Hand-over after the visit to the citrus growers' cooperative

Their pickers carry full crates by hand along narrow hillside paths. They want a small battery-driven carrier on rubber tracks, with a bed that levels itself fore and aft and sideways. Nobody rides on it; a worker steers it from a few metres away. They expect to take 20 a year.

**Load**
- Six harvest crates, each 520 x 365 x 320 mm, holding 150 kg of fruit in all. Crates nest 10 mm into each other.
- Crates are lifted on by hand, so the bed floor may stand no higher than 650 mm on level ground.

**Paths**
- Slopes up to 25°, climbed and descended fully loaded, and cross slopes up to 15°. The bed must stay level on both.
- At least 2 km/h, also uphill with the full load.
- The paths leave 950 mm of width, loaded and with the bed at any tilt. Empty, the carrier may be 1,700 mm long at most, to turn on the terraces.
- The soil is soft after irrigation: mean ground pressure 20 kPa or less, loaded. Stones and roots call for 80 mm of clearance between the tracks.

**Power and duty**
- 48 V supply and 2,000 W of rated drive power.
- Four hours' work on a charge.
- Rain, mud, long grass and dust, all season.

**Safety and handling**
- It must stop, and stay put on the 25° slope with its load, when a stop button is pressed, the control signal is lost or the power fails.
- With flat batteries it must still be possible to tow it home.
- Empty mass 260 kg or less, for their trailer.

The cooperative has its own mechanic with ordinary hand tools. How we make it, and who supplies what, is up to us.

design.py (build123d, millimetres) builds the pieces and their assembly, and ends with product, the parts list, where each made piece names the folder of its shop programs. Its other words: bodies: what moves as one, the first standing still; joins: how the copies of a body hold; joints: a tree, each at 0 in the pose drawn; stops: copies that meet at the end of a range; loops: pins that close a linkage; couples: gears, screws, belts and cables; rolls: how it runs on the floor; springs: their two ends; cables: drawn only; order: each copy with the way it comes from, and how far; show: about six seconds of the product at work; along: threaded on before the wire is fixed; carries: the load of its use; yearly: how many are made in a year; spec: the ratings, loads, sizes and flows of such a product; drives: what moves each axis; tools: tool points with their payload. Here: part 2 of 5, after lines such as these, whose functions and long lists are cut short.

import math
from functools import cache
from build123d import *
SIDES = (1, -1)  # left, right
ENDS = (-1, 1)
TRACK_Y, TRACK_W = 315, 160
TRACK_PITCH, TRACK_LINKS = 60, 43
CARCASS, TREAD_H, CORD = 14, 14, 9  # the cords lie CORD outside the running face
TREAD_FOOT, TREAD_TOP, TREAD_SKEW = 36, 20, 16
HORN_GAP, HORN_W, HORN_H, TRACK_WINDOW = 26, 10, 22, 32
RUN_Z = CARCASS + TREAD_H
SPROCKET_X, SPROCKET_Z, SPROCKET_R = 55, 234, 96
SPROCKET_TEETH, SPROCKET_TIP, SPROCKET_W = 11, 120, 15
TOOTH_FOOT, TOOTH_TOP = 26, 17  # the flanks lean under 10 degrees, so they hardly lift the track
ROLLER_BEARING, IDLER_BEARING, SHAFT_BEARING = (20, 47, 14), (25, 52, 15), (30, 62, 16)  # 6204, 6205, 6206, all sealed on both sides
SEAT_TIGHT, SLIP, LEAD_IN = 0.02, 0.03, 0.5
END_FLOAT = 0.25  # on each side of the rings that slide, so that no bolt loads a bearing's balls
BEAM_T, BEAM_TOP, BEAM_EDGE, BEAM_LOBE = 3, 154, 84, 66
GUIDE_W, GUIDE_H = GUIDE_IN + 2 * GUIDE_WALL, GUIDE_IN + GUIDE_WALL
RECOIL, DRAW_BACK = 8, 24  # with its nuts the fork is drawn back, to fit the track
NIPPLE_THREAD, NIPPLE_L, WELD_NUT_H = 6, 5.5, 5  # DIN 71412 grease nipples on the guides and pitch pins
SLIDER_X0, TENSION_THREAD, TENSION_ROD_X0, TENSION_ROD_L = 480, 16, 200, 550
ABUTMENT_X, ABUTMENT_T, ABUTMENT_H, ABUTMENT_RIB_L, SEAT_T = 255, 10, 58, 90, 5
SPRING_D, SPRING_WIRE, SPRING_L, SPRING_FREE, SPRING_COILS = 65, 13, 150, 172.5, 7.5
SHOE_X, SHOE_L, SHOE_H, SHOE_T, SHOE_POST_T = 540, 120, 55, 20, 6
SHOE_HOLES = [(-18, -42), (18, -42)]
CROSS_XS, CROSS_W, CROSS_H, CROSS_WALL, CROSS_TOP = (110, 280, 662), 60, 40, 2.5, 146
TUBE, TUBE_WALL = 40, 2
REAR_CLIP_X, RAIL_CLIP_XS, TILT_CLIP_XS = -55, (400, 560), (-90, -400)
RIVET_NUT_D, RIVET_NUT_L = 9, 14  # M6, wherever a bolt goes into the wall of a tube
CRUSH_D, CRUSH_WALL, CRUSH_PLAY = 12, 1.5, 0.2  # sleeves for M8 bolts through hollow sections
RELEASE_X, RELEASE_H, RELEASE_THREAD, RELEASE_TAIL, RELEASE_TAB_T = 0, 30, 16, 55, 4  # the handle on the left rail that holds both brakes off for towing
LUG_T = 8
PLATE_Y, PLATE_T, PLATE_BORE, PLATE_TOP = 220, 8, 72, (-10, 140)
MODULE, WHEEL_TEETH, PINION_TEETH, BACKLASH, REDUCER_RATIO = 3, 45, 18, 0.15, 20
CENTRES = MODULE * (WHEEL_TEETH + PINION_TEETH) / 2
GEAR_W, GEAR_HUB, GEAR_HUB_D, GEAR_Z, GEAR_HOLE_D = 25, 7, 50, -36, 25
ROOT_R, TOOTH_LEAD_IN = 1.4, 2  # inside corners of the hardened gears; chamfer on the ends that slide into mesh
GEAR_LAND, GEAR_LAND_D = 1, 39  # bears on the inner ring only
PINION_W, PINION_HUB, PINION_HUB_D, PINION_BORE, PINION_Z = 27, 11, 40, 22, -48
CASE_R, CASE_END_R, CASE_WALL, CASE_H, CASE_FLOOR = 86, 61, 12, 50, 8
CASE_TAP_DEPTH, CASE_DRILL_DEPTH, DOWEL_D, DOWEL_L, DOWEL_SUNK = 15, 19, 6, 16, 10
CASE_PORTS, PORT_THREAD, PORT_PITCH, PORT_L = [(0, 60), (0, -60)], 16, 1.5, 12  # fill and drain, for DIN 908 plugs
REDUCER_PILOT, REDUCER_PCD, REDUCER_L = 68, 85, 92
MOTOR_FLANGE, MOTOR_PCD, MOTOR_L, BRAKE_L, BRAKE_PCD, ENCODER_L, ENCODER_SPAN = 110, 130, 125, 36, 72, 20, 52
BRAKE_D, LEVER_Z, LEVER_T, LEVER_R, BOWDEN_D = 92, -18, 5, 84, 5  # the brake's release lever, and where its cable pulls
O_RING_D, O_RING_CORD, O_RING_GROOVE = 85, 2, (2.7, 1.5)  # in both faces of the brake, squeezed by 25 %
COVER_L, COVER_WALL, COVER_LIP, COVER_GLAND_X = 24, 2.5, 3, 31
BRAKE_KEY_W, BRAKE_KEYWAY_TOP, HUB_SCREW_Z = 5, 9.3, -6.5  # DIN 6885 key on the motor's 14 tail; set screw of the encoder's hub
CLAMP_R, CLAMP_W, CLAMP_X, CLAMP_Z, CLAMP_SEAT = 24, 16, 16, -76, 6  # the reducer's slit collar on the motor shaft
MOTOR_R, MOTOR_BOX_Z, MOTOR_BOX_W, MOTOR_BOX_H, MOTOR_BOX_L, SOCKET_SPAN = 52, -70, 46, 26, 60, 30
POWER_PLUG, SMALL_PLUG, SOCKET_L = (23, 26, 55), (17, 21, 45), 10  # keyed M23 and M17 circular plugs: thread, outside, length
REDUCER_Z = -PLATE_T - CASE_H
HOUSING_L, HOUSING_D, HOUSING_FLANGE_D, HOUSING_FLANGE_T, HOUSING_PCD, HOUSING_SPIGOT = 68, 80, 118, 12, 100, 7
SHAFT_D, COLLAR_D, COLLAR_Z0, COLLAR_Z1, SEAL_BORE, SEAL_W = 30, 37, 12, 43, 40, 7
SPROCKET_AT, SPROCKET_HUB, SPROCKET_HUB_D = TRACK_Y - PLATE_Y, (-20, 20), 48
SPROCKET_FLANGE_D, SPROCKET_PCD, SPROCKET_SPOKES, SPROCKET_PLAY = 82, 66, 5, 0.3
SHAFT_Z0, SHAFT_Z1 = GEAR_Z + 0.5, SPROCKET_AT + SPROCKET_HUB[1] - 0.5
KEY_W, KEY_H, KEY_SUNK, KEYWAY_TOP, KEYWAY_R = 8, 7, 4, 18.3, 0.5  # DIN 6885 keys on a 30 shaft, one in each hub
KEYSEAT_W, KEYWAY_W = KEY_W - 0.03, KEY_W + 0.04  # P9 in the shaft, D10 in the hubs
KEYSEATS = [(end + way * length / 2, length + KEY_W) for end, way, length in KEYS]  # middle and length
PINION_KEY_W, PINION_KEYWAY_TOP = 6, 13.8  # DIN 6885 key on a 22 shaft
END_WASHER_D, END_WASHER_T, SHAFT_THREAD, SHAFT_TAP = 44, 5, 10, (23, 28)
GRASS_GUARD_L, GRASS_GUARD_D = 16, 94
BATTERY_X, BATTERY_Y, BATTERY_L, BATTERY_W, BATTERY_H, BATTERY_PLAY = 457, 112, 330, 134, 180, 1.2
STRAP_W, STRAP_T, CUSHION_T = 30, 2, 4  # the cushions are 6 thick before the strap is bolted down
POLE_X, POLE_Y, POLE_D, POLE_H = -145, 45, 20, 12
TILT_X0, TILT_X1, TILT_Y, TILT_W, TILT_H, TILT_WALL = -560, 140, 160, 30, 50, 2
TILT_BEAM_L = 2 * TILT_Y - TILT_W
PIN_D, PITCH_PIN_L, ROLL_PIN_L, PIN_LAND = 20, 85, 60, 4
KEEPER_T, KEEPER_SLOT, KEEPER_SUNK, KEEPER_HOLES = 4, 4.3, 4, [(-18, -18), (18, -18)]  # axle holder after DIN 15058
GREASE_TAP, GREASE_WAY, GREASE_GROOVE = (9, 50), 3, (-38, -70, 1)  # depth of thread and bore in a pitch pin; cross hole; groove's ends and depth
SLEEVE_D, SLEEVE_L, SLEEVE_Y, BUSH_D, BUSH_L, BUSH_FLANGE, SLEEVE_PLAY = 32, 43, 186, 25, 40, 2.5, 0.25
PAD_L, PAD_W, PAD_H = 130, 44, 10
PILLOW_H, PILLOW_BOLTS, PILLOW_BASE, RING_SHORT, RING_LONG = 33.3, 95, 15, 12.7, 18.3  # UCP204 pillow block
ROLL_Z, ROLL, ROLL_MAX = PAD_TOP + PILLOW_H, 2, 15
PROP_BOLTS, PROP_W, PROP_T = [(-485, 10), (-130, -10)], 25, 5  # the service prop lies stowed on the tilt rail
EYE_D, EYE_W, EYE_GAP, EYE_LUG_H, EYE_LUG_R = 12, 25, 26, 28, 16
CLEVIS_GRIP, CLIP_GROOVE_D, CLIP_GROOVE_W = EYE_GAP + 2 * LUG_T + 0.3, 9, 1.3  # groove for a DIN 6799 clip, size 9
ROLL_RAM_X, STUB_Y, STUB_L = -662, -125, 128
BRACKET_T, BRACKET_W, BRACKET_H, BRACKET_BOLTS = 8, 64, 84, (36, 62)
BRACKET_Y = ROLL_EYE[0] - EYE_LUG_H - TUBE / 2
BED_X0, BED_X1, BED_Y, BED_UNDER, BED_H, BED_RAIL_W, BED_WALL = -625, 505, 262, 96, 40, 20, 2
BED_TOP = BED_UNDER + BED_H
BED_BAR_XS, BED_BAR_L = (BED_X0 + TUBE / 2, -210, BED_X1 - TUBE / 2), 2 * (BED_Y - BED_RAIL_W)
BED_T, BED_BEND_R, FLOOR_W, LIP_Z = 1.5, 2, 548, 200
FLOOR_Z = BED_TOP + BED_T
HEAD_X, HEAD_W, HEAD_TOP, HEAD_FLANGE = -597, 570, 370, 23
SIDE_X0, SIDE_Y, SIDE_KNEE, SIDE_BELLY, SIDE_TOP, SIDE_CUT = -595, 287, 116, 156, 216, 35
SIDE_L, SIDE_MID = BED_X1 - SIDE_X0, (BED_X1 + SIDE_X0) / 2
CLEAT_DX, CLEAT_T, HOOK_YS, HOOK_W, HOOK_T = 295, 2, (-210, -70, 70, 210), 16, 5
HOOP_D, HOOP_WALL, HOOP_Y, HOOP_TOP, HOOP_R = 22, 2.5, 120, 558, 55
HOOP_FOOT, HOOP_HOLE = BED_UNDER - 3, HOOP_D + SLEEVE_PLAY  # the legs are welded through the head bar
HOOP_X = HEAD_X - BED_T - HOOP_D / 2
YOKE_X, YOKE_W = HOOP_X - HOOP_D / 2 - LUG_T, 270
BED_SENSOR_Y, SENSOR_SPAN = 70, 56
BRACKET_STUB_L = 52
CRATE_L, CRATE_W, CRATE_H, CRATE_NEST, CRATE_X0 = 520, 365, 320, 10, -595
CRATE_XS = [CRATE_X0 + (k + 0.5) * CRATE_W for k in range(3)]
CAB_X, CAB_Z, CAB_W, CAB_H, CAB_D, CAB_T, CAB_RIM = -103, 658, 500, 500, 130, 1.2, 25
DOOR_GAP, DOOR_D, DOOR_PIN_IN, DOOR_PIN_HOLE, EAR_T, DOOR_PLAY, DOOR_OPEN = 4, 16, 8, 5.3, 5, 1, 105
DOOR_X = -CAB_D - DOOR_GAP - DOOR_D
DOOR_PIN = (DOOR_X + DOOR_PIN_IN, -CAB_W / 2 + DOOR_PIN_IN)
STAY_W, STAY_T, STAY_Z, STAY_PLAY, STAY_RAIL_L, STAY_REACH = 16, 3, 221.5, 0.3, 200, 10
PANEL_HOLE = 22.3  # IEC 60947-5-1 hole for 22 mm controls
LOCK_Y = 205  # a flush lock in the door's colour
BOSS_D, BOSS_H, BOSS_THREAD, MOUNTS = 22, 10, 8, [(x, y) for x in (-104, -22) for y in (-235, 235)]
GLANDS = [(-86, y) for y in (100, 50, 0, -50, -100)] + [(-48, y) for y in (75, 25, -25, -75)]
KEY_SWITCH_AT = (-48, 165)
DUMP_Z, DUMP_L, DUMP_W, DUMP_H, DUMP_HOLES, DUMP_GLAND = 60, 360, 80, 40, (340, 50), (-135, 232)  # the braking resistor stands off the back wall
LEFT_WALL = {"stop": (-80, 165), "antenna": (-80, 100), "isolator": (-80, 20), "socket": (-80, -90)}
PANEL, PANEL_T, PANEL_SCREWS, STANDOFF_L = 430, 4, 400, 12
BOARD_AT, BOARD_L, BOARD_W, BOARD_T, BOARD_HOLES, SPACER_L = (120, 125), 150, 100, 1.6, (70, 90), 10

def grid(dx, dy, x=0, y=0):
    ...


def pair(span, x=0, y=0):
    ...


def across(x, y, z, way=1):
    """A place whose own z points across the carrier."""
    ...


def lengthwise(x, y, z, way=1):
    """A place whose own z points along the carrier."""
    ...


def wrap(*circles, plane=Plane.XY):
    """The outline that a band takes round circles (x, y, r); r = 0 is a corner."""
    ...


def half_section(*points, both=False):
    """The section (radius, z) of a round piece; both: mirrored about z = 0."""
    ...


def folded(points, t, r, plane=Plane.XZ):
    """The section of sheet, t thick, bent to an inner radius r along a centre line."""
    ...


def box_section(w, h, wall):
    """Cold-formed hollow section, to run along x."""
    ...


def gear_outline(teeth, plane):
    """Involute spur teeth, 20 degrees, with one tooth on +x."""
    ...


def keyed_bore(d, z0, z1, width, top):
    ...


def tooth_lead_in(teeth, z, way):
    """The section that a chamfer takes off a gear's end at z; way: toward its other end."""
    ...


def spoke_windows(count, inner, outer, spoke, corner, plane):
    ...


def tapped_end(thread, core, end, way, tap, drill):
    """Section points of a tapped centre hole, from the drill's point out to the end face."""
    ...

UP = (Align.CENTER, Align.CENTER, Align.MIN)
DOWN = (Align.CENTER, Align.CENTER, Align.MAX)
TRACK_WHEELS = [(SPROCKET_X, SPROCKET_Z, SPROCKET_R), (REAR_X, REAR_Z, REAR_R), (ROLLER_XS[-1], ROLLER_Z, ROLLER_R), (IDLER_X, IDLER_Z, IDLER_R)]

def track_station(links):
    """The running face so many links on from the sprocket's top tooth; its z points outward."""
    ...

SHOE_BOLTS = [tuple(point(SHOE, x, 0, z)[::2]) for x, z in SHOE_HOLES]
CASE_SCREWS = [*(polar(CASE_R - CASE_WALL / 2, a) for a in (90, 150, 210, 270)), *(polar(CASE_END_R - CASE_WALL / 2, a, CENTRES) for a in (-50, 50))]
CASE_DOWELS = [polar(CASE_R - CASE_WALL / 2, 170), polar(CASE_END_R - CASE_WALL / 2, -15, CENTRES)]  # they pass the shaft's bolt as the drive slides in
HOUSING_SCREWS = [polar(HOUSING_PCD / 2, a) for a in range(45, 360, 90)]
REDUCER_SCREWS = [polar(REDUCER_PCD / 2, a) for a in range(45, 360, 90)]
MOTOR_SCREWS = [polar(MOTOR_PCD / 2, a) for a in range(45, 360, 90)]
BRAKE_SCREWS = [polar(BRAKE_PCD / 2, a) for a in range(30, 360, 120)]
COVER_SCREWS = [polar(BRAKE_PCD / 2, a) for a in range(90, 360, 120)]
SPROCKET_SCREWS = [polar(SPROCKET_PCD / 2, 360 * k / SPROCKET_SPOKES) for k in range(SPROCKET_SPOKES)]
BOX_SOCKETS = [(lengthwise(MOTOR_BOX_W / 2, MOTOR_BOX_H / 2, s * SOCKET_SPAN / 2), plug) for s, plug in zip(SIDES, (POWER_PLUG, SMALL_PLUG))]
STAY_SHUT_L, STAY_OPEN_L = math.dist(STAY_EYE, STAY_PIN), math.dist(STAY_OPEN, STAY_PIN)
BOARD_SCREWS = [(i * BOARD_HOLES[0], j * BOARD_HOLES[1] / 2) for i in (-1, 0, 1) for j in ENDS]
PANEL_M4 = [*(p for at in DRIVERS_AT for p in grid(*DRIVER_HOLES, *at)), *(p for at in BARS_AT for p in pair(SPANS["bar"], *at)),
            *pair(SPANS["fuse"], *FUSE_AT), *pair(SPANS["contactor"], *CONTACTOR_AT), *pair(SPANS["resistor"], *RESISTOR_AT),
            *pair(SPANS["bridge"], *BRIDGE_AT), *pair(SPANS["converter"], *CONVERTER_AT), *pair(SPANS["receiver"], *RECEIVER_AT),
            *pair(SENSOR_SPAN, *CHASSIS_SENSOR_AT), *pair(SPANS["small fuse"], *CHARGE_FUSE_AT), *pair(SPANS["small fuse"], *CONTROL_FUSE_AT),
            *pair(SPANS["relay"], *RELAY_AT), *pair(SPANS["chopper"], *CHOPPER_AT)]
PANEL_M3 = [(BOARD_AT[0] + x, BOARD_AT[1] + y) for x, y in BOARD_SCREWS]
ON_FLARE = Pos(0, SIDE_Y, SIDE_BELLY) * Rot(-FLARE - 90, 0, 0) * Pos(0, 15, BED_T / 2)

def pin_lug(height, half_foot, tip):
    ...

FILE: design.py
@cache
def make_spring_seat():
    """Centres the spring; the sleeves of two seats meet before it is overstrained."""
    bore, rim, spigot, end = TENSION_THREAD / 2 + 0.5, SPRING_D / 2 - 3, SPRING_D / 2 - SPRING_WIRE - 0.5, SEAT_T + (SPRING_L - RECOIL) / 2
    with BuildPart() as seat:
        revolve(half_section((bore, 0), (rim, 0), (rim, SEAT_T), (spigot, SEAT_T), (spigot, SEAT_T + 6), (bore + 2.5, SEAT_T + 12), (bore + 2.5, end), (bore, end)), Axis.Z)
    return seat.part


@cache
def make_recoil_spring():
    with BuildPart() as spring:
        Cylinder(SPRING_D / 2, SPRING_L, align=UP)
        Hole(SPRING_D / 2 - SPRING_WIRE)
    return spring.part


@cache
def make_shoe_post():
    (x0, z0), (x1, z1) = SHOE_BOLTS
    foot = BEAM_TOP + GUIDE_H
    with BuildPart() as post:
        extrude(wrap((x0 - 12, foot, 0), (x1 + 14, foot, 0), (x1, z1, 12), (x0, z0, 12), plane=Plane.XZ), SHOE_POST_T / 2, both=True)
        with Locations(*(across(x, 0, z) for x, z in SHOE_BOLTS)):
            Hole(4.5)
    return post.part


@cache
def make_guide_shoe():
    half = SHOE_L / 2
    with BuildPart() as shoe:
        with BuildSketch() as outline:
            Polygon((-34, -SHOE_H), (34, -SHOE_H), (half, -24), (half, -10), (half - 30, 0), (30 - half, 0), (-half, -10), (-half, -24), align=None)
            fillet(outline.vertices(), 8)
        extrude(amount=SHOE_T / 2, both=True)
        with Locations(*SHOE_HOLES):
            Hole(4.5)
    return shoe.part


# ---------------------------------------------------------------- final drives

@cache
def make_sprocket():
    """Wear plate, hard right through. It comes off over the shaft's end washer, and a key reaches the gear case's screws through its windows."""
    foot = SPROCKET_R - 3
    with BuildPart() as sprocket:
        with BuildSketch() as teeth:
            Circle(SPROCKET_R)
            with PolarLocations(0, SPROCKET_TEETH, 90):
                Polygon((foot, -TOOTH_FOOT / 2), (SPROCKET_TIP, -TOOTH_TOP / 2), (SPROCKET_TIP, TOOTH_TOP / 2), (foot, TOOTH_FOOT / 2), align=None)
            fillet([v for v in teeth.vertices() if math.hypot(v.X, v.Y) < SPROCKET_R + 1], 3)
            fillet([v for v in teeth.vertices() if math.hypot(v.X, v.Y) > SPROCKET_TIP], 5)
            add(spoke_windows(SPROCKET_SPOKES, SPROCKET_FLANGE_D / 2 + 2, SPROCKET_R - 12, 15, 8, Plane.XY), mode=Mode.SUBTRACT)
        extrude(amount=SPROCKET_W / 2, both=True)
        Hole((SPROCKET_HUB_D + SPROCKET_PLAY) / 2)
        with Locations(*SPROCKET_SCREWS):
            Hole(4.5)
    return sprocket.part


@cache
def make_sprocket_hub():
    (low, high), spigot, flange = SPROCKET_HUB, SPROCKET_HUB_D / 2, SPROCKET_FLANGE_D / 2
    with BuildPart() as hub:
        revolve(half_section((0, low), (flange - 1, low), (flange, low + 1), (flange, -SPROCKET_W / 2), (spigot, -SPROCKET_W / 2), (spigot, high - 1), (spigot - 1, high), (0, high)), Axis.Z)
        add(keyed_bore(SHAFT_D, low, high, KEYWAY_W, KEYWAY_TOP), mode=Mode.SUBTRACT)
        with Locations(*SPROCKET_SCREWS):
            Hole(4)  # M8
    return hub.part


def shaft_steps():
    """The sprocket shaft's outside (radius, z), from the gear's end to the sprocket's."""
    free, seat, width = (SHAFT_D - SLIP) / 2, (SHAFT_D + 0.01) / 2, SHAFT_BEARING[2]
    half = lambda end, collar, way: [(free - 1, end), (free, end - way), (free, collar + way * (width + 0.5)), (seat, collar + way * (width - 0.5)), (seat, collar), (COLLAR_D / 2, collar)]
    return [*half(SHAFT_Z0, COLLAR_Z0, -1), *reversed(half(SHAFT_Z1, COLLAR_Z1, 1))]


@cache
def make_sprocket_shaft():
    with BuildPart() as shaft:
        revolve(half_section(*tapped_end(SHAFT_THREAD, 8.5, SHAFT_Z0, -1, *SHAFT_TAP), *shaft_steps(), *reversed(tapped_end(SHAFT_THREAD, 8.5, SHAFT_Z1, 1, *SHAFT_TAP))), Axis.Z)
        with BuildSketch(Plane.YZ.offset(SHAFT_D / 2 - KEY_SUNK)):
            for z, length in KEYSEATS:
                with Locations((0, z)):
                    SlotOverall(length, KEYSEAT_W, rotation=90)
        extrude(amount=KEY_H, mode=Mode.SUBTRACT)
    return shaft.part


@cache
def make_bearing_housing():
    """The gear's bearing is pressed to its shoulder (N7) and locates the shaft; the sprocket's slides in its seat (H7), between the other shoulder and the seal."""
    low, high = COLLAR_Z0, COLLAR_Z1 - END_FLOAT
    tight, seat = (SHAFT_BEARING[1] - SEAT_TIGHT) / 2, (SHAFT_BEARING[1] + 0.01) / 2
    spigot, barrel, flange = (PLATE_BORE - SLIP) / 2, HOUSING_D / 2, HOUSING_FLANGE_D / 2
    with BuildPart() as housing:
        revolve(half_section((tight + 0.5, -HOUSING_SPIGOT), (spigot - 0.8, -HOUSING_SPIGOT), (spigot, 0.8 - HOUSING_SPIGOT), (spigot, 0), (flange, 0), (flange, HOUSING_FLANGE_T),
                             (barrel, HOUSING_FLANGE_T), (barrel, HOUSING_L - 1), (barrel - 1, HOUSING_L), (seat + 0.5, HOUSING_L), (seat, HOUSING_L - 0.5), (seat, high),
                             (seat - 3.5, high), (seat - 3.5, low), (tight, low), (tight, 0.5 - HOUSING_SPIGOT)), Axis.Z)
        with Locations(*HOUSING_SCREWS):
            Hole(4.5)
    return housing.part


@cache
def make_grass_guard():
    bore, sleeve, rim = SHAFT_D / 2 + 0.05, SEAL_BORE / 2, GRASS_GUARD_D / 2
    with BuildPart() as guard:
        revolve(half_section((bore, 0.8), (bore + 0.8, 0), (sleeve - 0.5, 0), (sleeve, 1), (sleeve, GRASS_GUARD_L - 5), (rim - 5, GRASS_GUARD_L - 5), (rim, GRASS_GUARD_L - 3), (rim, GRASS_GUARD_L), (bore, GRASS_GUARD_L)), Axis.Z)
    return guard.part


@cache
def make_end_washer():
    with BuildPart() as washer:
        Cylinder(END_WASHER_D / 2, END_WASHER_T, align=UP)
        Hole(5.5)
    return washer.part


@cache
def make_gear_wheel():
    with BuildPart() as gear:
        extrude(gear_outline(WHEEL_TEETH, Plane.XY), GEAR_W)
        Cylinder(GEAR_HUB_D / 2, GEAR_W + GEAR_HUB - GEAR_LAND, align=UP)
        fillet(gear.edges().filter_by(lambda edge: edge.is_closed).sort_by(Axis.Z)[0], ROOT_R)
        Cylinder(GEAR_LAND_D / 2, GEAR_W + GEAR_HUB, align=UP)
        revolve(tooth_lead_in(WHEEL_TEETH, 0, 1), Axis.Z, mode=Mode.SUBTRACT)
        add(keyed_bore(SHAFT_D, 0, GEAR_W + GEAR_HUB, KEYWAY_W, KEYWAY_TOP), mode=Mode.SUBTRACT)
        with PolarLocations(42, 7, 180):
            Hole(GEAR_HOLE_D / 2)
    return gear.part


@cache
def make_pinion():
    with BuildPart() as pinion:
        extrude(gear_outline(PINION_TEETH, Plane.XY.offset(PINION_HUB)), PINION_W)
        Cylinder(PINION_HUB_D / 2, PINION_HUB, align=UP)
        fillet(pinion.edges().filter_by(lambda edge: edge.is_closed).sort_by(Axis.Z)[-1], ROOT_R)
        revolve(tooth_lead_in(PINION_TEETH, PINION_HUB + PINION_W, -1), Axis.Z, mode=Mode.SUBTRACT)
        add(keyed_bore(PINION_BORE, 0, PINION_HUB + PINION_W, PINION_KEY_W, PINION_KEYWAY_TOP), mode=Mode.SUBTRACT)
        with Locations(across(0, PINION_HUB_D / 2, PINION_HUB / 2)):
            Hole(2.5, 12)  # M5
    return pinion.part


@cache
def make_gear_case():
    with BuildPart() as case:
        extrude(wrap((0, 0, CASE_R), (CENTRES, 0, CASE_END_R)), -CASE_H)
        extrude(wrap((0, 0, CASE_R - CASE_WALL), (CENTRES, 0, CASE_END_R - CASE_WALL)), CASE_FLOOR - CASE_H, mode=Mode.SUBTRACT)
        with Locations((CENTRES, 0)):
            with Locations(Pos(0, 0, -CASE_H) * Rot(180, 0, 0)):
                CounterSinkHole(REDUCER_PILOT / 2, REDUCER_PILOT / 2 + LEAD_IN, CASE_FLOOR, 90)
            with Locations(*REDUCER_SCREWS):
                Hole(3.3)
        with Locations(*CASE_SCREWS):
            Hole(3, CASE_TAP_DEPTH)  # M6
            Hole(2.5, CASE_DRILL_DEPTH)
        with Locations(*CASE_DOWELS):
            Hole(DOWEL_D / 2 - 0.01, DOWEL_SUNK)
            Hole(DOWEL_D / 2 - 0.1, DOWEL_SUNK + 1)
        with Locations(*CASE_PORTS):
            Hole(PORT_THREAD / 2)
    return case.part


@cache
def make_encoder_cover():
    """Shuts in the encoder and the brake's bore; its lip centres on the brake, and its rim presses the O-ring."""
    bore, lip, floor = O_RING_D / 2 - 0.5, BRAKE_D / 2 + 0.1, COVER_WALL - COVER_L
    with BuildPart() as cover:
        revolve(half_section((0, -COVER_L), (bore + COVER_WALL - 1, -COVER_L), (bore + COVER_WALL, 1 - COVER_L), (bore + COVER_WALL, -6), (lip + COVER_WALL, -3), (lip + COVER_WALL, COVER_LIP),
                             (lip + LEAD_IN, COVER_LIP), (lip, COVER_LIP - LEAD_IN), (lip, 0), (bore, 0), (bore, floor), (0, floor)), Axis.Z)
        with Locations(*((x, y, floor) for x, y in COVER_SCREWS)):
            Hole(2.25, 5)
        with Locations((COVER_GLAND_X, 0, floor)):
            Hole(6.1, 5)  # M12 gland
    return cover.part


# ---------------------------------------------------------------- tilt frame

@cache
def make_tilt_rail():
    with BuildPart() as rail:
        extrude(Pos(TILT_X0, 0, 0) * box_section(TILT_W, TILT_H, TILT_WALL), TILT_X1 - TILT_X0)
        with Locations(across(0, 0, 0)):
            Hole((SLEEVE_D + SLEEVE_PLAY) / 2)
        with Locations(*(across(x, 0, z) for x, z in PROP_BOLTS)):
            Hole((CRUSH_D + CRUSH_PLAY) / 2)
        with Locations(*((x, 0, TILT_H / 2) for x in TILT_CLIP_XS)):
            Hole(RIVET_NUT_D / 2, 5)
    return rail.part


@cache
def make_tilt_beam():
    with BuildPart() as beam:
        extrude(box_section(CROSS_W, CROSS_H, TILT_WALL), TILT_BEAM_L / 2, both=True)
        with Locations(*((s * PILLOW_BOLTS / 2, 0, CROSS_H / 2) for s in SIDES)):
            Hole(6, 5)  # room for the bolts' tips
    return beam.part


@cache
def make_lift_beam():
    with BuildPart() as beam:
        extrude(box_section(CROSS_W, CROSS_H, TILT_WALL), TILT_BEAM_L / 2, both=True)
        with Locations((TILT_BEAM_L / 2 - 30, 0, -CROSS_H / 2)):
            Hole(2.5, 5)  # vent and drain
    return beam.part


@cache
def make_bearing_pad():
    with BuildPart() as pad:
        with BuildSketch():
            RectangleRounded(PAD_W, PAD_L, 5)
        extrude(amount=-PAD_H)
        with Locations(*((0, s * PILLOW_BOLTS / 2) for s in SIDES)):
            Hole(5)  # M10
    return pad.part


@cache
def make_hinge_sleeve():
    with BuildPart() as sleeve:
        Cylinder(SLEEVE_D / 2, SLEEVE_L, align=DOWN)
        CounterSinkHole(BUSH_D / 2, BUSH_D / 2 + LEAD_IN, counter_sink_angle=90)
    return sleeve.part


@cache
def make_hinge_bush():
    bore, seat = PIN_D / 2 + 0.05, BUSH_D / 2 + 0.025  # pressing in takes half of the bore's play
    with BuildPart() as bush:
        revolve(half_section((bore, -BUSH_L), (seat - 0.5, -BUSH_L), (seat, 1 - BUSH_L), (seat, 0), (SLEEVE_D / 2 - 0.5, 0), (SLEEVE_D / 2 - 0.5, BUSH_FLANGE),
                             (bore + 0.5, BUSH_FLANGE), (bore, BUSH_FLANGE - 0.5)), Axis.Z)
    return bush.part


def hinge_pin(length):
    """z = 0 is the lug's outer face; the keeper lies in the slot on -y."""
    r, end = (PIN_D - SLIP) / 2, KEEPER_T + PIN_LAND
    with BuildPart() as pin:
        revolve(half_section((0, end - length), (r - 1, end - length), (r, end - length + 2), (r, end - 0.8), (r - 0.8, end), (0, end)), Axis.Z)
        with Locations((0, KEEPER_SUNK - PIN_D / 2, KEEPER_T / 2)):
            Box(2 * PIN_D, PIN_D, KEEPER_SLOT, align=(Align.CENTER, Align.MAX, Align.CENTER), mode=Mode.SUBTRACT)
    return pin.part


@cache
def make_pitch_pin():
    """Grease goes from a nipple in its end to a groove under the bush."""
    near, far, deep = GREASE_GROOVE
    with BuildPart() as pin:
        add(hinge_pin(PITCH_PIN_L))
        revolve(half_section(*tapped_end(NIPPLE_THREAD, 5, KEEPER_T + PIN_LAND, 1, *GREASE_TAP), (0, KEEPER_T + PIN_LAND)), Axis.Z, mode=Mode.SUBTRACT)
        with BuildSketch(Plane.XZ.offset(PIN_D / 2 - deep)):
            with Locations((0, (near + far) / 2)):
                SlotCenterToCenter(near - far, GREASE_WAY + 1, rotation=90)
        extrude(amount=deep, mode=Mode.SUBTRACT)
        with Locations(across(0, -PIN_D / 2, near, -1)):
            Hole(GREASE_WAY / 2, PIN_D / 2)
    return pin.part


@cache
def make_roll_pin():
    return hinge_pin(ROLL_PIN_L)


@cache
def make_keeper():
    with BuildPart() as keeper:
        with BuildSketch():
            with Locations((0, KEEPER_SUNK - PIN_D / 2 - 0.2)):
                RectangleRounded(54, 21, 3, align=(Align.CENTER, Align.MAX))
            with Locations(*KEEPER_HOLES):
                Circle(3.3, mode=Mode.SUBTRACT)
        extrude(amount=KEEPER_T)
    return keeper.part


def actuator_lug(half_foot):
    """Its foot spans the tube from wall to wall."""
    with BuildPart() as lug:
        extrude(wrap((-half_foot, -EYE_LUG_H, 0), (half_foot, -EYE_LUG_H, 0), (0, 0, EYE_LUG_R)), LUG_T / 2, both=True)
        Hole(EYE_D / 2)
    return lug.part


@cache
def make_eye_lug():
    return actuator_lug(TUBE / 2 - 3)


@cache
def make_lift_lug():
    return actuator_lug(CROSS_W / 2 - 4)


@cache
def make_ram_stub():
    with BuildPart() as stub:
        extrude(box_section(TUBE, TUBE, TUBE_WALL), STUB_L)
    return stub.part


@cache
def make_clevis_pin():
    r, groove, neck = (EYE_D - 0.05) / 2, -CLEVIS_GRIP, CLIP_GROOVE_D / 2
    with BuildPart() as pin:
        revolve(half_section((0, 4), (8, 4), (8.5, 3.5), (8.5, 0), (r, 0), (r, groove), (neck, groove), (neck, groove - CLIP_GROOVE_W), (r, groove - CLIP_GROOVE_W),
                             (r, groove - 3.5), (r - 1, groove - 4.5), (0, groove - 4.5)), Axis.Z)
    return pin.part


@cache
def make_service_prop():
    with BuildPart() as prop:
        extrude(wrap(*((x, z, PROP_W / 2) for x, z in PROP_BOLTS), plane=Plane.XZ), PROP_T / 2, both=True)
        with Locations(*(across(x, 0, z) for x, z in PROP_BOLTS)):
            Hole(4.5)
    return prop.part


# ---------------------------------------------------------------- bed

@cache
def make_bed_rail():
    with BuildPart() as rail:
        extrude(box_section(BED_RAIL_W, BED_H, BED_WALL), BED_X1 - BED_X0)
    return rail.part


@cache
def make_bed_bar():
    with BuildPart() as bar:
        extrude(box_section(TUBE, BED_H, BED_T), BED_BAR_L / 2, both=True)
        with Locations((BED_BAR_L / 2 - 40, 0, -BED_H / 2)):
            Hole(2.5, 5)  # vent and drain
    return bar.part


@cache
def make_head_bar():
    with BuildPart() as bar:
        extrude(box_section(TUBE, BED_H, BED_WALL), BED_BAR_L / 2, both=True)
        with Locations(*pair(2 * HOOP_Y, 0, BED_BAR_XS[0] - HOOP_X)):
            Hole(HOOP_HOLE / 2)
        with Locations((0, 0, -BED_H / 2)):
            Hole(2.5, 5)  # vent and drain
    return bar.part


@cache
def make_bed_bearer():
    with BuildPart() as bearer:
        extrude(box_section(CROSS_W, BED_H, TILT_WALL), BED_BAR_L / 2, both=True)
        with Locations((BED_BAR_L / 2 - 40, 0, -BED_H / 2)):
            Hole(2.5, 5)  # vent and drain
    return bearer.part


@cache
def make_roll_lug():
    return pin_lug(BED_UNDER - ROLL_Z, 38, 17)


@cache
def make_bed_floor():
    z, x = BED_TOP + BED_T / 2, BED_X1 - BED_T / 2
    with BuildPart() as floor:
        extrude(folded([(BED_X0, z), (x, z), (x, LIP_Z)], BED_T, BED_BEND_R), FLOOR_W / 2, both=True)
        with Locations(*((x, s * 180, z) for x in CRATE_XS for s in SIDES)):
            Hole(6, 5)  # drains
        with Locations(*((HOOP_X, s * HOOP_Y, z) for s in SIDES)):
            Hole(HOOP_HOLE / 2 + 0.25, 5)
    return floor.part


@cache
def make_headboard():
    x, tip, bend = HEAD_X - BED_T / 2, HEAD_X - HEAD_FLANGE, BED_BEND_R + BED_T
    y, top = (HEAD_W - BED_T) / 2, HEAD_TOP - BED_T / 2
    with BuildPart() as board:
        extrude(folded([(tip, -y), (x, -y), (x, y), (tip, y)], BED_T, BED_BEND_R, Plane.XY.offset(FLOOR_Z)), HEAD_TOP - bend - FLOOR_Z - 0.5, dir=(0, 0, 1))
        extrude(folded([(x, FLOOR_Z), (x, top), (tip, top)], BED_T, BED_BEND_R), HEAD_W / 2 - bend - 0.5, both=True)
        with Locations(*((HOOP_X, s * HOOP_Y, HEAD_TOP) for s in SIDES)):
            Box(40, HOOP_D + 2, 2 * bend + 3, mode=Mode.SUBTRACT)  # the hoop's legs pass the flange
    return board.part


@cache
def make_side_board():
    y, half = BED_Y + BED_T / 2, SIDE_L / 2
    end = [(half, BED_UNDER - 5), (half, SIDE_BELLY + 6), (half - SIDE_CUT, SIDE_TOP - 8), (half - SIDE_CUT, SIDE_TOP + 5)]
    with BuildPart() as board:
        extrude(folded([(y, SIDE_KNEE), (SIDE_Y, SIDE_BELLY), (SIDE_Y, SIDE_TOP), (SIDE_Y - 14, SIDE_TOP)], BED_T, BED_BEND_R, Plane.YZ), half + 5, both=True)
        with BuildSketch(Plane.XZ):
            Polygon(*end, *((-x, z) for x, z in reversed(end)), align=None)
        extrude(amount=2 * SIDE_Y, both=True, mode=Mode.INTERSECT)
        with Locations(*(Pos(s * CLEAT_DX, 0, 0) * ON_FLARE for s in ENDS)):
            Hole(3.3, 5)
    return board.part


@cache
def make_rope_cleat():
    with BuildPart() as cleat:
        extrude(folded([(-9, CLEAT_T / 2), (14, CLEAT_T / 2), (22, 13), (38, 13)], CLEAT_T, CLEAT_T, Plane.YZ), HOOK_W / 2, both=True)
        Hole(3.3, 5)
    return cleat.part


@cache
def make_strap_hook():
    with BuildPart() as hook:
        with BuildSketch(Plane.XZ) as outline:
            Polygon((0, 0), (0, -30), (-36, -30), (-36, -12), (-28, -12), (-28, -21), (-12, -21), (-12, 0), align=None)
            fillet([v for v in outline.vertices() if v.Y < 0], 3)
        extrude(amount=HOOK_T / 2, both=True)
    return hook.part


@cache
def make_hoop():
    with BuildPart() as hoop:
        with BuildLine(Plane.YZ) as path:
            FilletPolyline((-HOOP_Y, HOOP_FOOT), (-HOOP_Y, HOOP_TOP), (HOOP_Y, HOOP_TOP), (HOOP_Y, HOOP_FOOT), radius=HOOP_R)
        with BuildSketch(Plane.XY.offset(HOOP_FOOT)):
            with Locations((0, -HOOP_Y)):
                Circle(HOOP_D / 2)
                Circle(HOOP_D / 2 - HOOP_WALL, mode=Mode.SUBTRACT)
        sweep(path=path.line)
    return hoop.part


YOKE_M8, YOKE_M4 = grid(*BRACKET_BOLTS, -BRACKET_Y), pair(SENSOR_SPAN, -BED_SENSOR_Y)


@cache
def make_yoke_plate():
    with BuildPart() as plate:
        with BuildSketch():
            RectangleRounded(YOKE_W, BRACKET_H, 8)
        extrude(amount=-LUG_T)
        with Locations(*YOKE_M8):
            Hole(4)
        with Locations(*YOKE_M4):
            Hole(2)
    return plate.part


@cache
def make_bracket_flange():
    with BuildPart() as flange:
        with BuildSketch():
            RectangleRounded(BRACKET_W, BRACKET_H, 6)
            with Locations(*grid(*BRACKET_BOLTS)):
                Circle(4.5, mode=Mode.SUBTRACT)
        extrude(amount=BRACKET_T)
    return flange.part


@cache
def make_bracket_stub():
    with BuildPart() as stub:
        extrude(box_section(TUBE, TUBE, TUBE_WALL), BRACKET_STUB_L)
    return stub.part


# ---------------------------------------------------------------- cabinet

@cache
def make_cabinet_shell():
    back, front, y = -CAB_T / 2, CAB_T / 2 - CAB_D, (CAB_W - CAB_T) / 2
    half = [(back, y), (front, y), (front, CAB_W / 2 - CAB_RIM)]
    with BuildPart() as shell:
        extrude(folded([*((x, -y) for x, y in reversed(half)), *half], CAB_T, CAB_T, Plane.XY), CAB_H / 2 - CAB_T, both=True)
        with Locations(across(KEY_SWITCH_AT[0], -y, KEY_SWITCH_AT[1]), *(across(x, y, z) for x, z in LEFT_WALL.values())):
            Hole(PANEL_HOLE / 2, 5)
        with Locations(*(lengthwise(0, y, z) for y, z in grid(PANEL_SCREWS, PANEL_SCREWS) + grid(*DUMP_HOLES, 0, DUMP_Z))):
            Hole(4.35, 5)  # self-clinching M6 standoffs
        with Locations(lengthwise(0, *DUMP_GLAND)):
            Hole(10.25, 5)  # M20 gland
    return shell.part


def cabinet_end():
    front, z = CAB_T / 2 - CAB_D, CAB_T / 2
    with BuildPart() as end:
        extrude(folded([(front, CAB_RIM), (front, z), (0, z)], CAB_T, CAB_T), CAB_W / 2 - CAB_RIM - 0.5, both=True)
        Box(CAB_D - 2 * CAB_T - 0.5, CAB_W, CAB_T, align=(Align.MAX, Align.CENTER, Align.MIN))
    return end.part


@cache
def make_cabinet_roof():
    return cabinet_end()


@cache
def make_cabinet_floor():
    with BuildPart() as floor:
        add(cabinet_end())
        with Locations(*GLANDS):
            Hole(10.25, 5)  # M20 glands
    return floor.part


@cache
def make_door():
    face, edge, high, relief = DOOR_X + CAB_T / 2, DOOR_X + DOOR_D, CAB_H - 2 * DOOR_PLAY, 2 * CAB_T + 0.4
    with BuildPart() as door:
        for plane, span, length in ((Plane.XY, CAB_W, high), (Plane.XZ, high, CAB_W)):
            half = (span - CAB_T) / 2
            extrude(folded([(edge, -half), (face, -half), (face, half), (edge, half)], CAB_T, CAB_T, plane), length / 2 - relief, both=True)
        with Locations(DOOR_PIN):
            Hole(DOOR_PIN_HOLE / 2)
        with Locations(lengthwise(DOOR_X, LOCK_Y, 0)):
            Hole(PANEL_HOLE / 2, 5)
    return door.part


@cache
def make_hinge_ear():
    with BuildPart() as ear:
        extrude(wrap((0, 0, 7), (45, 0, 7)), EAR_T)
        Hole(2.5)  # M5
    return ear.part


@cache
def make_cabinet_foot():
    """Spreads the load of two bosses into the side wall; on the right its nose carries the door."""
    outer, inner = DOOR_PIN[1] - 7, DOOR_PIN[1] + 21
    with BuildPart() as foot:
        extrude(wrap((*DOOR_PIN, 7), (-4, outer, 0), (-4, inner, 0), (10 - CAB_D, inner, 0)), EAR_T / 2, both=True)
        with Locations(DOOR_PIN):
            Hole(2.5)  # M5
    return foot.part


@cache
def make_cabinet_boss():
    """Welded under a foot, and screwed down hard on the shelf."""
    with BuildPart() as boss:
        Cylinder(BOSS_D / 2, BOSS_H, align=UP)
        Hole(BOSS_THREAD / 2)
    return boss.part


@cache
def make_stay_rail():
    half = STAY_RAIL_L / 2
    with BuildPart() as rail:
        extrude(wrap((-STAY_REACH, half, 0), (-STAY_REACH, -half, 0), (6 - STAY_REACH, -half, 0), (0, 0, 8), (6 - STAY_REACH, half, 0)), STAY_T / 2, both=True)
        Hole(2.5)  # M5
    return rail.part


@cache
def make_door_stay():
    """The far end of its slot stops the door, and friction keeps it there on a slope."""
    with BuildPart() as stay:
        with BuildSketch():
            add(wrap((0, 0, STAY_W / 2), (STAY_OPEN_L, 0, STAY_W / 2)))
            Circle(DOOR_PIN_HOLE / 2, mode=Mode.SUBTRACT)
            add(wrap((STAY_SHUT_L - 5, 0, 2.75), (STAY_OPEN_L - 0.25, 0, 2.75)), mode=Mode.SUBTRACT)
        extrude(amount=STAY_T / 2, both=True)
    return stay.part


@cache
def make_mounting_plate():
    with BuildPart() as plate:
        with BuildSketch():
            RectangleRounded(PANEL, PANEL, 8)
        extrude(amount=-PANEL_T)
        with Locations(*grid(PANEL_SCREWS, PANEL_SCREWS)):
            Hole(3.5)
        with Locations(*PANEL_M4):
            Hole(2)
        with Locations(*PANEL_M3):
            Hole(1.5)
    return plate.part


@cache
def make_controller_board():
    with BuildPart() as board:
        Box(BOARD_L, BOARD_W, BOARD_T, align=UP)
        with Locations(*BOARD_SCREWS):
            Hole(1.6)
    return board.part

# ---------------------------------------------------------------- bought units

@cache
def make_track():
    grown = lambda by: wrap(*((x, z, r + by) for x, z, r in TRACK_WHEELS), plane=Plane.XZ)
    inner, outer = HORN_GAP / 2 + 3, TRACK_W / 2
    treads = {}
    for s in SIDES:
        with BuildPart() as tread:
            for z, length, margin in ((CARCASS - 6, TREAD_FOOT + 6, 0.5), (RUN_Z + 1, TREAD_TOP, 3)):
                with BuildSketch(Plane.XY.offset(z)):
                    Polygon(*[(i * length / 2 + j * TREAD_SKEW / 2, s * y) for i, j, y in ((-1, -1, inner + margin), (1, -1, inner + margin), (1, 1, outer - margin), (-1, 1, outer - margin))][::s], align=None)
            loft()
        treads[s] = tread.part
    with BuildPart() as horn:
        with BuildSketch(Plane.XZ):
            Polygon((-13, 2), (-5, -HORN_H), (5, -HORN_H), (13, 2), align=None)
        extrude(amount=HORN_W / 2, both=True)
    with BuildPart() as track:
        extrude(grown(CARCASS), outer, both=True)
        extrude(grown(0), outer, both=True, mode=Mode.SUBTRACT)
        add([track_station(k + 0.5 + s / 4) * treads[s] for k in range(TRACK_LINKS) for s in SIDES])
        add([track_station(k + 0.5) * Pos(0, s * (HORN_GAP + HORN_W) / 2, 0) * horn.part for k in range(TRACK_LINKS) for s in SIDES])
        extrude(grown(RUN_Z), TRACK_W, both=True, mode=Mode.INTERSECT)
        with Locations(*(track_station(k) for k in range(TRACK_LINKS))):
            Box(TRACK_WINDOW, HORN_GAP - 1, 2 * CARCASS + 6, mode=Mode.SUBTRACT)
    return track.part


@cache
def make_crate():
    """Ribbed harvest crate with lattice walls, hand holes, and a foot that nests in the crate below."""
    wall, rib, corner = 3, 9, 36
    length, width = CRATE_L - 2 * rib, CRATE_W - 2 * rib
    with BuildPart() as crate:
        with BuildSketch(Plane.XY.offset(CRATE_NEST)):
            RectangleRounded(width, length, corner - rib)
        extrude(amount=CRATE_H - CRATE_NEST)
        with BuildSketch():
            RectangleRounded(width - 2 * wall - 2, length - 2 * wall - 2, corner - rib - wall)
        extrude(amount=CRATE_NEST)
        for z, high, proud in ((CRATE_NEST, 5, 6), (165, 5, 7), (283, 5, rib), (CRATE_H - 8, 8, rib)):
            with BuildSketch(Plane.XY.offset(z)):
                RectangleRounded(width + 2 * proud - 0.6, length + 2 * proud, corner - rib + proud)
            extrude(amount=high)
        with Locations(*((x, 0, CRATE_NEST) for x in (-125, -55, 55, 125))):
            Box(5, length + 10, CRATE_H - CRATE_NEST, align=UP)
        with Locations(*((0, y, CRATE_NEST) for y in (-200, -100, 0, 100, 200))):
            Box(width + 10, 5, CRATE_H - CRATE_NEST, align=UP)
        with BuildSketch(Plane.XY.offset(CRATE_NEST + wall)):
            RectangleRounded(width - 2 * wall, length - 2 * wall, corner - rib - wall)
        extrude(amount=CRATE_H, mode=Mode.SUBTRACT)
        with Locations((0, 0, wall)):
            Box(width - 40, length - 40, CRATE_NEST + wall, align=UP, mode=Mode.SUBTRACT)
        low, high = (45, 77, 109, 141), (193, 225, 257)
        with BuildSketch(Plane.XZ):
            with Locations((0, 262)):
                RectangleRounded(92, 28, 9)
            with Locations(*((x, z) for x in (-105, -75, 75, 105) for z in low + high), *((x, z) for x in (-33, 0, 33) for z in low)):
                Rectangle(20, 20)
        extrude(amount=CRATE_L, both=True, mode=Mode.SUBTRACT)
        with BuildSketch(Plane.YZ):
            with Locations(*((y + dy, z) for y in (-150, -50, 50, 150) for dy in (-22, 22) for z in low + high)):
                Rectangle(32, 14)
        extrude(amount=CRATE_W, both=True, mode=Mode.SUBTRACT)
    return crate.part


@cache
def ring(bore, outside, width):
    with BuildPart() as part:
        Cylinder(outside / 2, width, align=UP)
        Hole(bore / 2)
    return part.part


@cache
def bearing_ring(seat, race, width):
    corner = math.copysign(0.6, race - seat)
    with BuildPart() as part:
        revolve(half_section((race, 0), (seat + corner, 0), (seat, 0.6), (seat, width - 0.6), (seat + corner, width), (race, width)), Axis.Z)
    return part.part


def inner_ring(bore, outside, width):
    return bearing_ring(bore / 2, bore / 2 + 0.16 * (outside - bore), width)


def outer_ring(bore, outside, width):
    return bearing_ring(outside / 2, bore / 2 + 0.16 * (outside - bore) + 0.03, width)


@cache
def make_shaft_seal():
    bore, outside = SEAL_BORE / 2, SHAFT_BEARING[1] / 2 + 0.1
    with BuildPart() as seal:
        revolve(half_section((outside, 0), (outside, SEAL_W), (bore, SEAL_W), (bore, SEAL_W - 0.8), (bore + 1.5, SEAL_W - 2), (bore, 2), (bore + 1.5, 1), (bore + 4, SEAL_W - 2), (outside - 2, SEAL_W - 2), (outside - 2, 0)), Axis.Z)
    return seal.part


@cache
def parallel_key(length):
    with BuildPart() as key:
        Box(KEY_H, KEY_W, length, align=(Align.MIN, Align.CENTER, Align.CENTER))
    return key.part


@cache
def make_port_plug():
    with BuildPart() as plug:
        revolve(half_section((0, -PORT_L), (PORT_THREAD / 2, -PORT_L), (PORT_THREAD / 2, 0), (10.5, 0), (10.5, 3), (0, 3)), Axis.Z)
        with BuildSketch(Plane.XY.offset(3)):
            RegularPolygon(4, 6, major_radius=False)
        extrude(amount=-7.5, mode=Mode.SUBTRACT)
    return plug.part


@cache
def make_grease_nipple():
    with BuildPart() as nipple:
        with BuildSketch():
            RegularPolygon(3.5, 6, major_radius=False)
        extrude(amount=3)
        revolve(half_section((0, -NIPPLE_L), (NIPPLE_THREAD / 2, -NIPPLE_L), (NIPPLE_THREAD / 2, 3), (2.3, 5), (3.25, 7), (2.2, 9.5), (0, 9.5)), Axis.Z)
    return nipple.part


@cache
def o_ring():
    with BuildPart() as part:
        Torus((O_RING_D + O_RING_CORD) / 2, O_RING_CORD / 2)
    return part.part


@cache
def round_plug(size, outside, length):
    """Screws over a socket; its pins and key are left out"""
    r = outside / 2
    with BuildPart() as plug:
        revolve(half_section((size / 2, 0), (r, 0), (r, 18), (r - 1, 18), (r - 1, length - 10), (r - 4, length), (0, length), (0, SOCKET_L + 0.5), (size / 2, SOCKET_L + 0.5)), Axis.Z)
    return plug.part


@cache
def make_reducer_housing():
    with BuildPart() as housing:
        Cylinder(50, REDUCER_L - 30, align=DOWN)
        Cylinder((REDUCER_PILOT - SLIP) / 2, 4, align=UP)
        with BuildSketch(Plane.XY.offset(-REDUCER_L)):
            RectangleRounded(MOTOR_FLANGE, MOTOR_FLANGE, 10)
        extrude(amount=30)
        revolve(half_section((0, 5), (15.05, 5), (15.05, -18), (36, -18), (36, -46), (17.05, -46), (17.05, CLAMP_Z + 9), (CLAMP_R + 1, CLAMP_Z + 9), (CLAMP_R + 1, 5 - REDUCER_L),
                             (47.5, 5 - REDUCER_L), (47.5, -REDUCER_L), (0, -REDUCER_L)), Axis.Z, mode=Mode.SUBTRACT)
        with Locations(across(CLAMP_X, MOTOR_FLANGE / 2, CLAMP_Z)):
            Hole(5, MOTOR_FLANGE / 2)  # way for the key to the collar's screw
        with Locations(*REDUCER_SCREWS):
            Hole(3, 15)
        with Locations(*((x, y, -REDUCER_L) for x, y in MOTOR_SCREWS)):
            Hole(4, 15)
    return housing.part


@cache
def make_reducer_output():
    r, collar = (PINION_BORE - SLIP) / 2, PINION_Z - REDUCER_Z
    with BuildPart() as output:
        revolve(half_section((0, collar + 36), (r - 1, collar + 36), (r, collar + 35), (r, collar), (15, collar), (15, -18.2), (35, -18.2), (35, -45.8), (0, -45.8)), Axis.Z)
        with BuildSketch(Plane.YZ):
            with Locations((0, collar + 18)):
                SlotOverall(28, PINION_KEY_W - 0.02, rotation=90)
        extrude(amount=PINION_KEYWAY_TOP - 0.3)
    return output.part


@cache
def make_reducer_input():
    low, high = (CLAMP_Z + e * CLAMP_W / 2 for e in ENDS)
    with BuildPart() as hub:
        revolve(half_section((0, -46.2), (17, -46.2), (17, high), (CLAMP_R, high), (CLAMP_R, low), (9.5, low), (9.5, 42 - REDUCER_L), (0, 42 - REDUCER_L)), Axis.Z)
        with Locations((0, 0, low)):
            Box(CLAMP_R + 1, 1.5, 30, align=(Align.MIN, Align.CENTER, Align.MIN), mode=Mode.SUBTRACT)
        with Locations(across(CLAMP_X, CLAMP_R, CLAMP_Z)):
            CounterBoreHole(2.75, 4.5, CLAMP_R - CLAMP_SEAT, CLAMP_R)
            Hole(2.5)
    return hub.part


@cache
def make_access_plug():
    with BuildPart() as plug:
        revolve(half_section((0, -7), (4.5, -7), (5.03, -6), (5.03, 0), (6.5, 0), (6, 1.2), (0, 1.2)), Axis.Z)
    return plug.part


@cache
def make_motor_stator():
    with BuildPart() as stator:
        with BuildSketch():
            RectangleRounded(MOTOR_FLANGE, MOTOR_FLANGE, 10)
        extrude(amount=-10)
        Cylinder(47.47, 3, align=UP)
        Cylinder(MOTOR_R, MOTOR_L, align=DOWN)
        with Locations((0, MOTOR_R + 0.5, MOTOR_BOX_Z)):
            Box(MOTOR_BOX_W, 10, MOTOR_BOX_L, align=(Align.CENTER, Align.MAX, Align.CENTER))
        revolve(half_section((0, 4), (10.05, 4), (10.05, -18), (28, -18), (28, 18 - MOTOR_L), (10.05, 18 - MOTOR_L), (10.05, -MOTOR_L), (0, -MOTOR_L)), Axis.Z, mode=Mode.SUBTRACT)
        with Locations(*MOTOR_SCREWS):
            Hole(4.5, 11)
        with Locations(*((x, y, -MOTOR_L) for x, y in BRAKE_SCREWS)):
            Hole(2.5, 12)
    return stator.part


@cache
def make_motor_box():
    """The motor's terminal box, which fits either way round, with sockets for power and for signals."""
    with BuildPart() as box:
        Box(MOTOR_BOX_W, MOTOR_BOX_H, MOTOR_BOX_L, align=(Align.CENTER, Align.MIN, Align.CENTER))
        for place, plug in BOX_SOCKETS:
            with Locations(place):
                Cylinder(plug[0] / 2, SOCKET_L, align=UP)
    return box.part


@cache
def make_motor_rotor():
    tail = -MOTOR_L - BRAKE_L - ENCODER_L + 5
    with BuildPart() as rotor:
        revolve(half_section((0, 38), (9, 38), (9.5, 37.5), (9.5, 4), (10, 4), (10, -18.2), (27.5, -18.2), (27.5, 18.2 - MOTOR_L), (10, 18.2 - MOTOR_L), (10, -MOTOR_L - 1),
                             (6.99, -MOTOR_L - 1), (6.99, -MOTOR_L - 18), (3.99, -MOTOR_L - 18), (3.99, tail), (0, tail)), Axis.Z)
        with BuildSketch(Plane.YZ):
            with Locations((0, -MOTOR_L - 9.5)):
                SlotOverall(14, BRAKE_KEY_W - 0.02, rotation=90)
        extrude(amount=BRAKE_KEYWAY_TOP - 0.3)
    return rotor.part


@cache
def make_brake_magnet():
    """Its release lever is drawn fast to it"""
    wide, deep = O_RING_GROOVE
    with BuildPart() as magnet:
        Cylinder(BRAKE_D / 2, BRAKE_L, align=DOWN)
        with Locations((0, LEVER_R + 6, LEVER_Z), (0, LEVER_R + 6, -LEVER_T)):
            Box(14, LEVER_R + 6 - BRAKE_D / 2 + 1, LEVER_T, align=(Align.CENTER, Align.MAX, Align.CENTER))  # the lever, and the stop for its cable's sheath
        with Locations((0, LEVER_R, -LEVER_T)):
            Hole(BOWDEN_D / 2 + 0.1, LEVER_T)
        revolve(half_section((0, 0), (32, 0), (32, -7.4), (14, -7.4), (14, -BRAKE_L), (0, -BRAKE_L)), Axis.Z, mode=Mode.SUBTRACT)
        with BuildSketch(Plane.XY.offset(-deep), Plane.XY.offset(-BRAKE_L)):
            Circle((O_RING_D + O_RING_CORD + wide) / 2)
            Circle((O_RING_D + O_RING_CORD - wide) / 2, mode=Mode.SUBTRACT)
        extrude(amount=deep, mode=Mode.SUBTRACT)
        with Locations(*BRAKE_SCREWS):
            Hole(2.75)
        with Locations(*((x, y, -BRAKE_L) for x, y in pair(ENCODER_SPAN))):
            Hole(1.5, 8)
        with Locations(*((x, y, -BRAKE_L) for x, y in COVER_SCREWS)):
            Hole(2, 10)
    return magnet.part


@cache
def make_release_handle():
    """Let go, it springs back and the brakes close; its slide is left out"""
    r = RELEASE_THREAD / 2
    with BuildPart() as handle:
        revolve(half_section((0, -RELEASE_TAIL), (r - 1.2, -RELEASE_TAIL), (r - 1.2, -16), (r, -16), (r, 0), (12, 0), (12, 4), (4, 4), (4, 30), (0, 30)), Axis.Z)
        with Locations(lengthwise(0, 0, 32)):
            Cylinder(7, 64)
    return handle.part


@cache
def make_brake_disc():
    with BuildPart() as disc:
        revolve(half_section((7, -1), (31, -1), (31, -7.2), (13, -7.2), (13, -17), (7, -17)), Axis.Z)
        Box(BRAKE_KEYWAY_TOP, BRAKE_KEY_W, 40, align=(Align.MIN, Align.CENTER, Align.CENTER), mode=Mode.SUBTRACT)
    return disc.part


@cache
def make_encoder_case():
    with BuildPart() as case:
        Cylinder(21, ENCODER_L, align=DOWN)
        with BuildSketch():
            SlotOverall(ENCODER_SPAN + 10, 12)
        extrude(amount=-2)
        revolve(half_section((0, 0), (8.2, 0), (8.2, -9), (16, -9), (16, 3 - ENCODER_L), (0, 3 - ENCODER_L)), Axis.Z, mode=Mode.SUBTRACT)
        with Locations(*pair(ENCODER_SPAN)):
            Hole(1.7)
        with Locations(across(0, 21, HUB_SCREW_Z)):
            Hole(1.7, 15)  # way for the key to the hub's screw
    return case.part


@cache
def make_encoder_disc():
    with BuildPart() as disc:
        revolve(half_section((4, -2), (8, -2), (8, -11), (15, -11), (15, -13), (4, -13)), Axis.Z)
        with Locations(across(0, 8, HUB_SCREW_Z)):
            Hole(1.5, 6)
    return disc.part


def ram_case(closed, socket, tube, rod, width, motor, offset):
    """Foot eye at the origin, gear housing, outer tube along z, motor beside it on +x."""
    with BuildPart() as case:
        with BuildSketch(Plane.XY.offset(22)):
            with Locations((offset / 2, 0)):
                SlotOverall(offset + width, width)
        extrude(amount=50)
        fillet(case.edges().group_by(Axis.Z)[0] + case.edges().group_by(Axis.Z)[-1], 4)
        with Locations((0, 0, 60)):
            Cylinder(tube / 2, closed - 105, align=UP)
        with Locations((offset, 0, 60)):
            Cylinder(motor / 2, 2.2 * motor, align=UP)
        with Locations(socket):
            Cylinder(SMALL_PLUG[0] / 2, 2 * SOCKET_L)
        extrude(wrap((0, 0, 14), (14, 24, 0), (-14, 24, 0), plane=Plane.XZ), EYE_W / 2, both=True)
        with Locations(across(0, 0, 0)):
            Hole(EYE_D / 2)
        with Locations((0, 0, 80)):
            Cylinder(rod / 2 + 0.05, closed, align=UP, mode=Mode.SUBTRACT)
    return case.part


def ram_rod(closed, rod):
    """Eye at the origin; closed, its inner end meets the bottom of the tube."""
    with BuildPart() as part:
        with Locations((0, 0, -20)):
            Cylinder(rod / 2, closed - 100, align=DOWN)
        extrude(wrap((0, 0, 12), (-9, -22, 0), (9, -22, 0), plane=Plane.XZ), EYE_W / 2, both=True)
        with Locations(across(0, 0, 0)):
            Hole(EYE_D / 2)
    return part.part


@cache
def make_pillow_housing():
    with BuildPart() as housing:
        with BuildSketch(Plane.XY.offset(-PILLOW_H)):
            RectangleRounded(38, 127, 8)
        extrude(amount=PILLOW_BASE)
        extrude(wrap((-36, PILLOW_BASE - PILLOW_H - 1, 0), (36, PILLOW_BASE - PILLOW_H - 1, 0), (0, 0, 31.7), plane=Plane.YZ), 12, both=True)
        with Locations(lengthwise(0, 0, 0)):
            Hole(14.85)
            Cylinder(20.1, 14.2, mode=Mode.SUBTRACT)
        with Locations(*((0, s * PILLOW_BOLTS / 2) for s in SIDES)):
            Hole(6.5)
    return housing.part


@cache
def make_pillow_insert():
    """Its two set screws, which lock it on the pin, are left out"""
    with BuildPart() as insert:
        revolve(half_section((PIN_D / 2, -RING_SHORT), (14.8, -RING_SHORT), (14.8, -7), (20, -7), (20, 7), (14.8, 7), (14.8, RING_LONG), (PIN_D / 2, RING_LONG)), Axis.Z)
    return insert.part


@cache
def make_battery():
    with BuildPart() as battery:
        with BuildSketch():
            RectangleRounded(BATTERY_L, BATTERY_W, 6)
        extrude(amount=BATTERY_H)
        fillet(battery.edges().group_by(Axis.Z)[-1], 3)
        with Locations(*((POLE_X, s * POLE_Y, BATTERY_H) for s in SIDES)):
            Cylinder(POLE_D / 2, POLE_H, align=UP)
    return battery.part


@cache
def make_pole_boot():
    """Covers a pole; the cable's lug and its M8 bolt beneath it are left out"""
    with BuildPart() as boot:
        Cylinder(POLE_D / 2 + 2, POLE_H + 9, align=UP)
        with Locations(lengthwise(0, 0, POLE_H, -1)):
            Cylinder(6.5, 26, align=UP)
            Cylinder(4.75, 26, align=UP, mode=Mode.SUBTRACT)
        Cylinder(POLE_D / 2 - 0.35, POLE_H + 7, align=UP, mode=Mode.SUBTRACT)
    return boot.part


@cache
def make_strap_cushion():
    with BuildPart() as cushion:
        Box(STRAP_W, STRAP_W, CUSHION_T, align=UP)
    return cushion.part
